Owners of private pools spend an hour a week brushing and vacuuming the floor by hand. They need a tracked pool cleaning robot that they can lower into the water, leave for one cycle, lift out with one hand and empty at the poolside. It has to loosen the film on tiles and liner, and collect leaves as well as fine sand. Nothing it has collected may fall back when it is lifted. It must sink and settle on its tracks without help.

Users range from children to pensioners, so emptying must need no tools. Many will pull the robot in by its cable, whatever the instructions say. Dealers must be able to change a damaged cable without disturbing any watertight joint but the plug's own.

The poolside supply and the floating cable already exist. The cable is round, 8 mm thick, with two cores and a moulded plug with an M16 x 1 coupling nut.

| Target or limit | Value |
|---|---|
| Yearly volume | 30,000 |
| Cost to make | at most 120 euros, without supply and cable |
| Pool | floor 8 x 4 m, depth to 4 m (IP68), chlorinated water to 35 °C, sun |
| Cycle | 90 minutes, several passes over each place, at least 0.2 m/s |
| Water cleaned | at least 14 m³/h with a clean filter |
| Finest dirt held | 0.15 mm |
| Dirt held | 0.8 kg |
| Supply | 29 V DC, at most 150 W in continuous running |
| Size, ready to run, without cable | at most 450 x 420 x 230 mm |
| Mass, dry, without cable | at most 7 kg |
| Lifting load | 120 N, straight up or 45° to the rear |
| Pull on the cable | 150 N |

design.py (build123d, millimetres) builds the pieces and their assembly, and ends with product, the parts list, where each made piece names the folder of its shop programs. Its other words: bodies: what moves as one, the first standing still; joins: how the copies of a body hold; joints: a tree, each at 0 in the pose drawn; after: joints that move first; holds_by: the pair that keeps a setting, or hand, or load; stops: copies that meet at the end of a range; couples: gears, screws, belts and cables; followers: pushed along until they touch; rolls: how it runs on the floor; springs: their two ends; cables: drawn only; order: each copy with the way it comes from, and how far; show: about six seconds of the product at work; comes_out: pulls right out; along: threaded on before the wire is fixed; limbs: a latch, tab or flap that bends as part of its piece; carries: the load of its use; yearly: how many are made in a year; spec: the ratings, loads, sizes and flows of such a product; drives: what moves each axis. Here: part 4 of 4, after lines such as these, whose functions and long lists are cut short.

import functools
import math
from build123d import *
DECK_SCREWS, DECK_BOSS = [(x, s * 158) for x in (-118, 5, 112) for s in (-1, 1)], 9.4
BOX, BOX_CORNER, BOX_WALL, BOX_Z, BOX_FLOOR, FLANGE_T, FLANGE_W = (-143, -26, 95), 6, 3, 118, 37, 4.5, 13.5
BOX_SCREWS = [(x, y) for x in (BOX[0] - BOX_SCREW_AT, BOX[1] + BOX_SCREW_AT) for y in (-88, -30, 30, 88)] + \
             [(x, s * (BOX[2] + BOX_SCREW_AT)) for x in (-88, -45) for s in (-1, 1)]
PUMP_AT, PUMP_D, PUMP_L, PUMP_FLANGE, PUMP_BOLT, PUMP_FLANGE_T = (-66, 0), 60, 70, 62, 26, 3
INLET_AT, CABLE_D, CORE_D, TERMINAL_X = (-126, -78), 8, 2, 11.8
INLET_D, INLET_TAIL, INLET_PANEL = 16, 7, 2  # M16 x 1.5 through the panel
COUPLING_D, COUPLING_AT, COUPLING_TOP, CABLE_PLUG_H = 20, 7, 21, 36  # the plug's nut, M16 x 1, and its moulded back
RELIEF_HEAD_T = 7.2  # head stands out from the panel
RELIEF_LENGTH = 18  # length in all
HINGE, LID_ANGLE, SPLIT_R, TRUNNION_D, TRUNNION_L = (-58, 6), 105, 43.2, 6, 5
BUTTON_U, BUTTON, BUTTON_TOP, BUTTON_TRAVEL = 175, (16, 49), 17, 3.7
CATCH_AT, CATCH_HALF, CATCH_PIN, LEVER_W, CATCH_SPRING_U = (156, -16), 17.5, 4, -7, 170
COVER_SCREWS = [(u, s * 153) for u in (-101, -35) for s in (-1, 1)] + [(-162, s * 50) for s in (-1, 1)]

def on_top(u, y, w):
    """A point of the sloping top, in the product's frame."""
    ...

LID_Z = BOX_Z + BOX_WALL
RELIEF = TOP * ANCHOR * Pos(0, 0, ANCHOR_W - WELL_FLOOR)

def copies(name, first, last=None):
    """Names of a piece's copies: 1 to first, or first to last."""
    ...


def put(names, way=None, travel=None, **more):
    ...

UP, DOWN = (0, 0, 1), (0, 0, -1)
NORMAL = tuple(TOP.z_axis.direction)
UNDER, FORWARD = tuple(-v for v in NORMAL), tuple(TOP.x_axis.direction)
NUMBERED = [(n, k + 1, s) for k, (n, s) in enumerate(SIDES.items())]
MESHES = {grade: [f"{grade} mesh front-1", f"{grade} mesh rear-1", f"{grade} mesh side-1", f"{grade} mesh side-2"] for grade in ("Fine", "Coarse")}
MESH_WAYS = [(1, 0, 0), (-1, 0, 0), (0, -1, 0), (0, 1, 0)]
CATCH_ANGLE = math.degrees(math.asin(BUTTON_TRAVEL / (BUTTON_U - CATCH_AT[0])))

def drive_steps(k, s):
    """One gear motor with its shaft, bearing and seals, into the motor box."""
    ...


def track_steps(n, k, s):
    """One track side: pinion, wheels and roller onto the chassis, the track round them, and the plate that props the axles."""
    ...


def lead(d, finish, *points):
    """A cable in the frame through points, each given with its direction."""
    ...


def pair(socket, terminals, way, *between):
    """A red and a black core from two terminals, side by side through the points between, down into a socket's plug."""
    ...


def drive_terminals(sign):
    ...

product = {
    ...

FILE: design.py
    "drives": [*[{"joint": f"{n} rear wheel", "by": [f"Planetary gearhead-{k}", f"Gear motor shaft-{k}"], "rated": 3.1, "peak": 6.5, "speed": 260} for n, k, s in NUMBERED],
               {"joint": "impeller", "by": ["Pump motor-1", "Pump motor shaft-1"], "rated": 0.16, "peak": 0.34, "speed": 16800}],
    "rolls": {"along": [1, 0, 0], "wheels": [[f"{n} rear wheel", f"Wheel-{2 * k - 1}"] for n, k, s in NUMBERED]},
    # Supply: 29 V DC, 5.8 A at most, from the poolside unit (which has the only button) through the 12 m floating cable, its plug and the potted inlet to socket 1.
    # On the board, behind the polarity switch: 29 V on a 3.15 A fuse for the pump, 29 V on a 2.5 A fuse for both bridges and the regulator; 3.3 V, 30 mA for controller and gyroscope.
    # Left drive motor, 1 A, limited to 2.1 A: bridge U3, socket 2. Right drive motor: bridge U4, socket 3. Pump motor, 2.7 A: switch Q2, socket 4. Each has its shunt.
    # The controller's timers pulse all three down to 24 V. It stops a motor that draws too much for a second, and all of them if the thermistor finds the box too hot.
    # The leads of inlet and pump have loops, so that they can be plugged in with the box's lid lifted.
    # The floating cable comes with the anchor threaded on it and goes in last; only its first few centimetres are drawn
    "cables": [
        lead(CABLE_D, "#2a7fd0 plastic", *(((RELIEF * Pos(0, 0, z)).position, UNDER) for z in (28, RELIEF_HEAD_T - RELIEF_LENGTH)), ((*INLET_AT, LID_Z + CABLE_PLUG_H), DOWN)),
        *pair(0, [(INLET_AT[0] + s * CORE_D, INLET_AT[1], LID_Z - INLET_TAIL) for s in (1, -1)], DOWN, ((-110, -78, 104), (1, 0, 0)), ((-66, -78, 88), (1, 0, -0.4)),
              ((-46, -60, 82), (0, 1, 0)), ((-70, -44, 90), (-1, 0.2, 0.4)), ((-102, -12, 105), (0, 1, 0)), ((-98, 28, 98), (0.4, 1, -0.5))),
        *pair(1, drive_terminals(1), UP, ((-113, 14, 106), (0.7, 1, 0)), ((-88, 40, 103), (1, 0.3, -0.4))),
        *pair(2, drive_terminals(-1), UP, ((-110, 4, 110), (0.5, 1, 0)), ((-96, 33, 109), (1, 0.9, 0)), ((-72, 42, 102), (1, 0, -0.6))),
        *pair(3, [(PUMP_AT[0] + PUMP_D / 2 + 2, -s * 2.5, BOX_Z - PUMP_L + 16) for s in (1, -1)], UP, ((-33, 12, 86), (0, 1, 0.6)), ((-35, 58, 104), (0, 1, 0)), ((-47, 76, 98), (-1, 0, -0.4)), ((-50, 52, 90), (0.3, -1, -0.4))),
    ],
    "order": [
        put("Chassis-1"), put("Intake nozzle-1", DOWN, 45), put(copies("Drain flap", 3), DOWN, 110),
        *[step for n, k, s in NUMBERED for step in (put(f"Brush bush-{k}", (0, s, 0), 35), put(copies("Axle pin", 3 * k - 2, 3 * k), (0, s, 0), 25))],
        {"group": "brush", "steps": [put("Brush tube-1"), put("Brush-1", (0, 1, 0), 220), *[put(f"Brush adapter-{k}", (0, s, 0), 25) for n, k, s in NUMBERED]]},
        put("@brush", DOWN, 100), put("Brush pinion-1", (0, -1, 0), 75), put("Brush axle-1", (0, 1, 0), 75), *[put(f"Brush screw-{k}", (0, s, 0), 85) for n, k, s in NUMBERED],
        {"group": "motor unit", "steps": [
            put("Motor box-1"),
            {"group": "board", "steps": [put("Control board-1"), put(["Supply socket-1", *copies("Board socket", 3)], UP, 10)]}, put("@board", UP, 75), put(copies("Board screw", 4), UP, 75),
            *[step for n, k, s in NUMBERED for step in drive_steps(k, s)], put(["Supply plug-1", *copies("Lead plug", 3)], UP, 70), put("Box O-ring-1", UP, 10),
            {"group": "pump", "steps": [
                put("Motor box lid-1"), put(["Pump motor-1", "Pump motor shaft-1"], DOWN, 45), put(copies("Pump screw", 4), DOWN, 90),
                put("Pump shaft seal-1", UP, 35), put("Pump outer seal-1", UP, 35),  # over a fitting sleeve, with grease between them
                put("Inlet seal-1", UP, 15), put("Cable inlet-1", UP, 25), put("Inlet locknut-1", DOWN, 15)]},
            put("@pump", UP, 90), put(copies("Box screw", len(BOX_SCREWS)), UP, 30),
            put("Impeller-1", UP, 25), put("Impeller screw, thread lock-1", UP, 20), put("Pump cowl-1", UP, 30), put(copies("Cowl screw", 3), UP, 50)]},
        put("@motor unit", UP, 150), put(copies("Foot screw", 4), DOWN, 35),
        *[step for n, k, s in NUMBERED for step in track_steps(n, k, s)],
        {"group": "top", "steps": [
            put("Deck-1"),
            {"group": "outer basket", "steps": [put("Outer basket-1"), *[put(name, way, 30) for name, way in zip(MESHES["Fine"], MESH_WAYS)]]}, put("@outer basket", NORMAL, 140),
            {"group": "inner basket", "steps": [put("Inner basket-1"), put("Intake flap-1", UP, 110), put("Flap spring-1", UP, 110), *[put(f"Flap pin-{k}", (0, s, 0), 70) for n, k, s in NUMBERED], put("Basket grip-1", UP, 120),
                                                *[put(name, way, 30) for name, way in zip(MESHES["Coarse"], MESH_WAYS)]]}, put("@inner basket", UP, 130),
            {"group": "lid", "steps": [put("Lid-1"), put(copies("Hinge arm", 2), UNDER, 25), put("Lid float-1", UNDER, 25), put("Lid panel-1", UNDER, 25), put(copies("Panel screw", 2), UNDER, 25)]},
            put("@lid", NORMAL, 75), put("Catch-1", UNDER, 30, turn={"at": on_top(CATCH_AT[0], 0, CATCH_AT[1]), "axis": [0, 1, 0], "angle": CATCH_ANGLE + 1}),
            put(copies("Lid plunger", 2), UNDER, 35), put([*copies("Plunger spring", 2), "Catch spring-1"], UNDER, 40), put("Latch cradle-1", UNDER, 40), put(copies("Cradle screw", 2), UNDER, 40)]},
        put("@top", NORMAL, 150), put(copies("Deck screw", len(DECK_SCREWS)), UP, 25),
        {"group": "rear cover", "steps": [put("Rear cover-1"), put("Outlet insert-1", NORMAL, 25)]},
        put("@rear cover", path=[[-5 * v for v in FORWARD], [45 * v for v in NORMAL]]), put(copies("Cover screw", len(COVER_SCREWS)) + copies("Handle screw", 2), NORMAL, 40),
        put("Release button-1", NORMAL, 30), put("Top frame-1", NORMAL, 45), put("Outlet cover-1", NORMAL, 25), put("Outlet screw-1", NORMAL, 30),
        put("Cable plug-1", UP, 75), put("Cable anchor-1", NORMAL, 30), put(copies("Anchor screw", 2), NORMAL, 40),
        put("Handle-1", NORMAL, 30), *[put(f"Handle pin-{k}", (0, s, 0), 20) for n, k, s in NUMBERED], put("Strain relief bushing-1", NORMAL, 20),
    ],
    "show": [
        {"move": {"impeller": 1440, "flap": 60, "roll": 300}, "seconds": 2, "steady": True},
        {"move": {"impeller": 2160, "roll": 150}, "seconds": 1, "steady": True},
        {"move": {"flap": 0, "button": BUTTON_TRAVEL}, "seconds": 0.4},
        {"move": {"lid": LID_ANGLE}, "seconds": 1.2},
        {"move": {"button": 0, "outer basket": 110}, "seconds": 1.4},
    ],
    "carries": [{"on": ["Inner basket-1"], "newtons": 8}],
    "spec": {"size": [395, 365, 200], "grams": 6550,
             "volts": 29, "watts": 150, "ip": 68, "depth_m": 4, "use": "outdoor, wet, pool water",
             "ambient": 55,  # the air in the motor box, in water of 35 C
             "loads": [{"on": "Handle-1", "newtons": 120, "way": way} for way in (UP, (-0.7, 0, 0.7))] + [{"on": "Cable anchor-1", "newtons": 150, "way": UP}]},
}
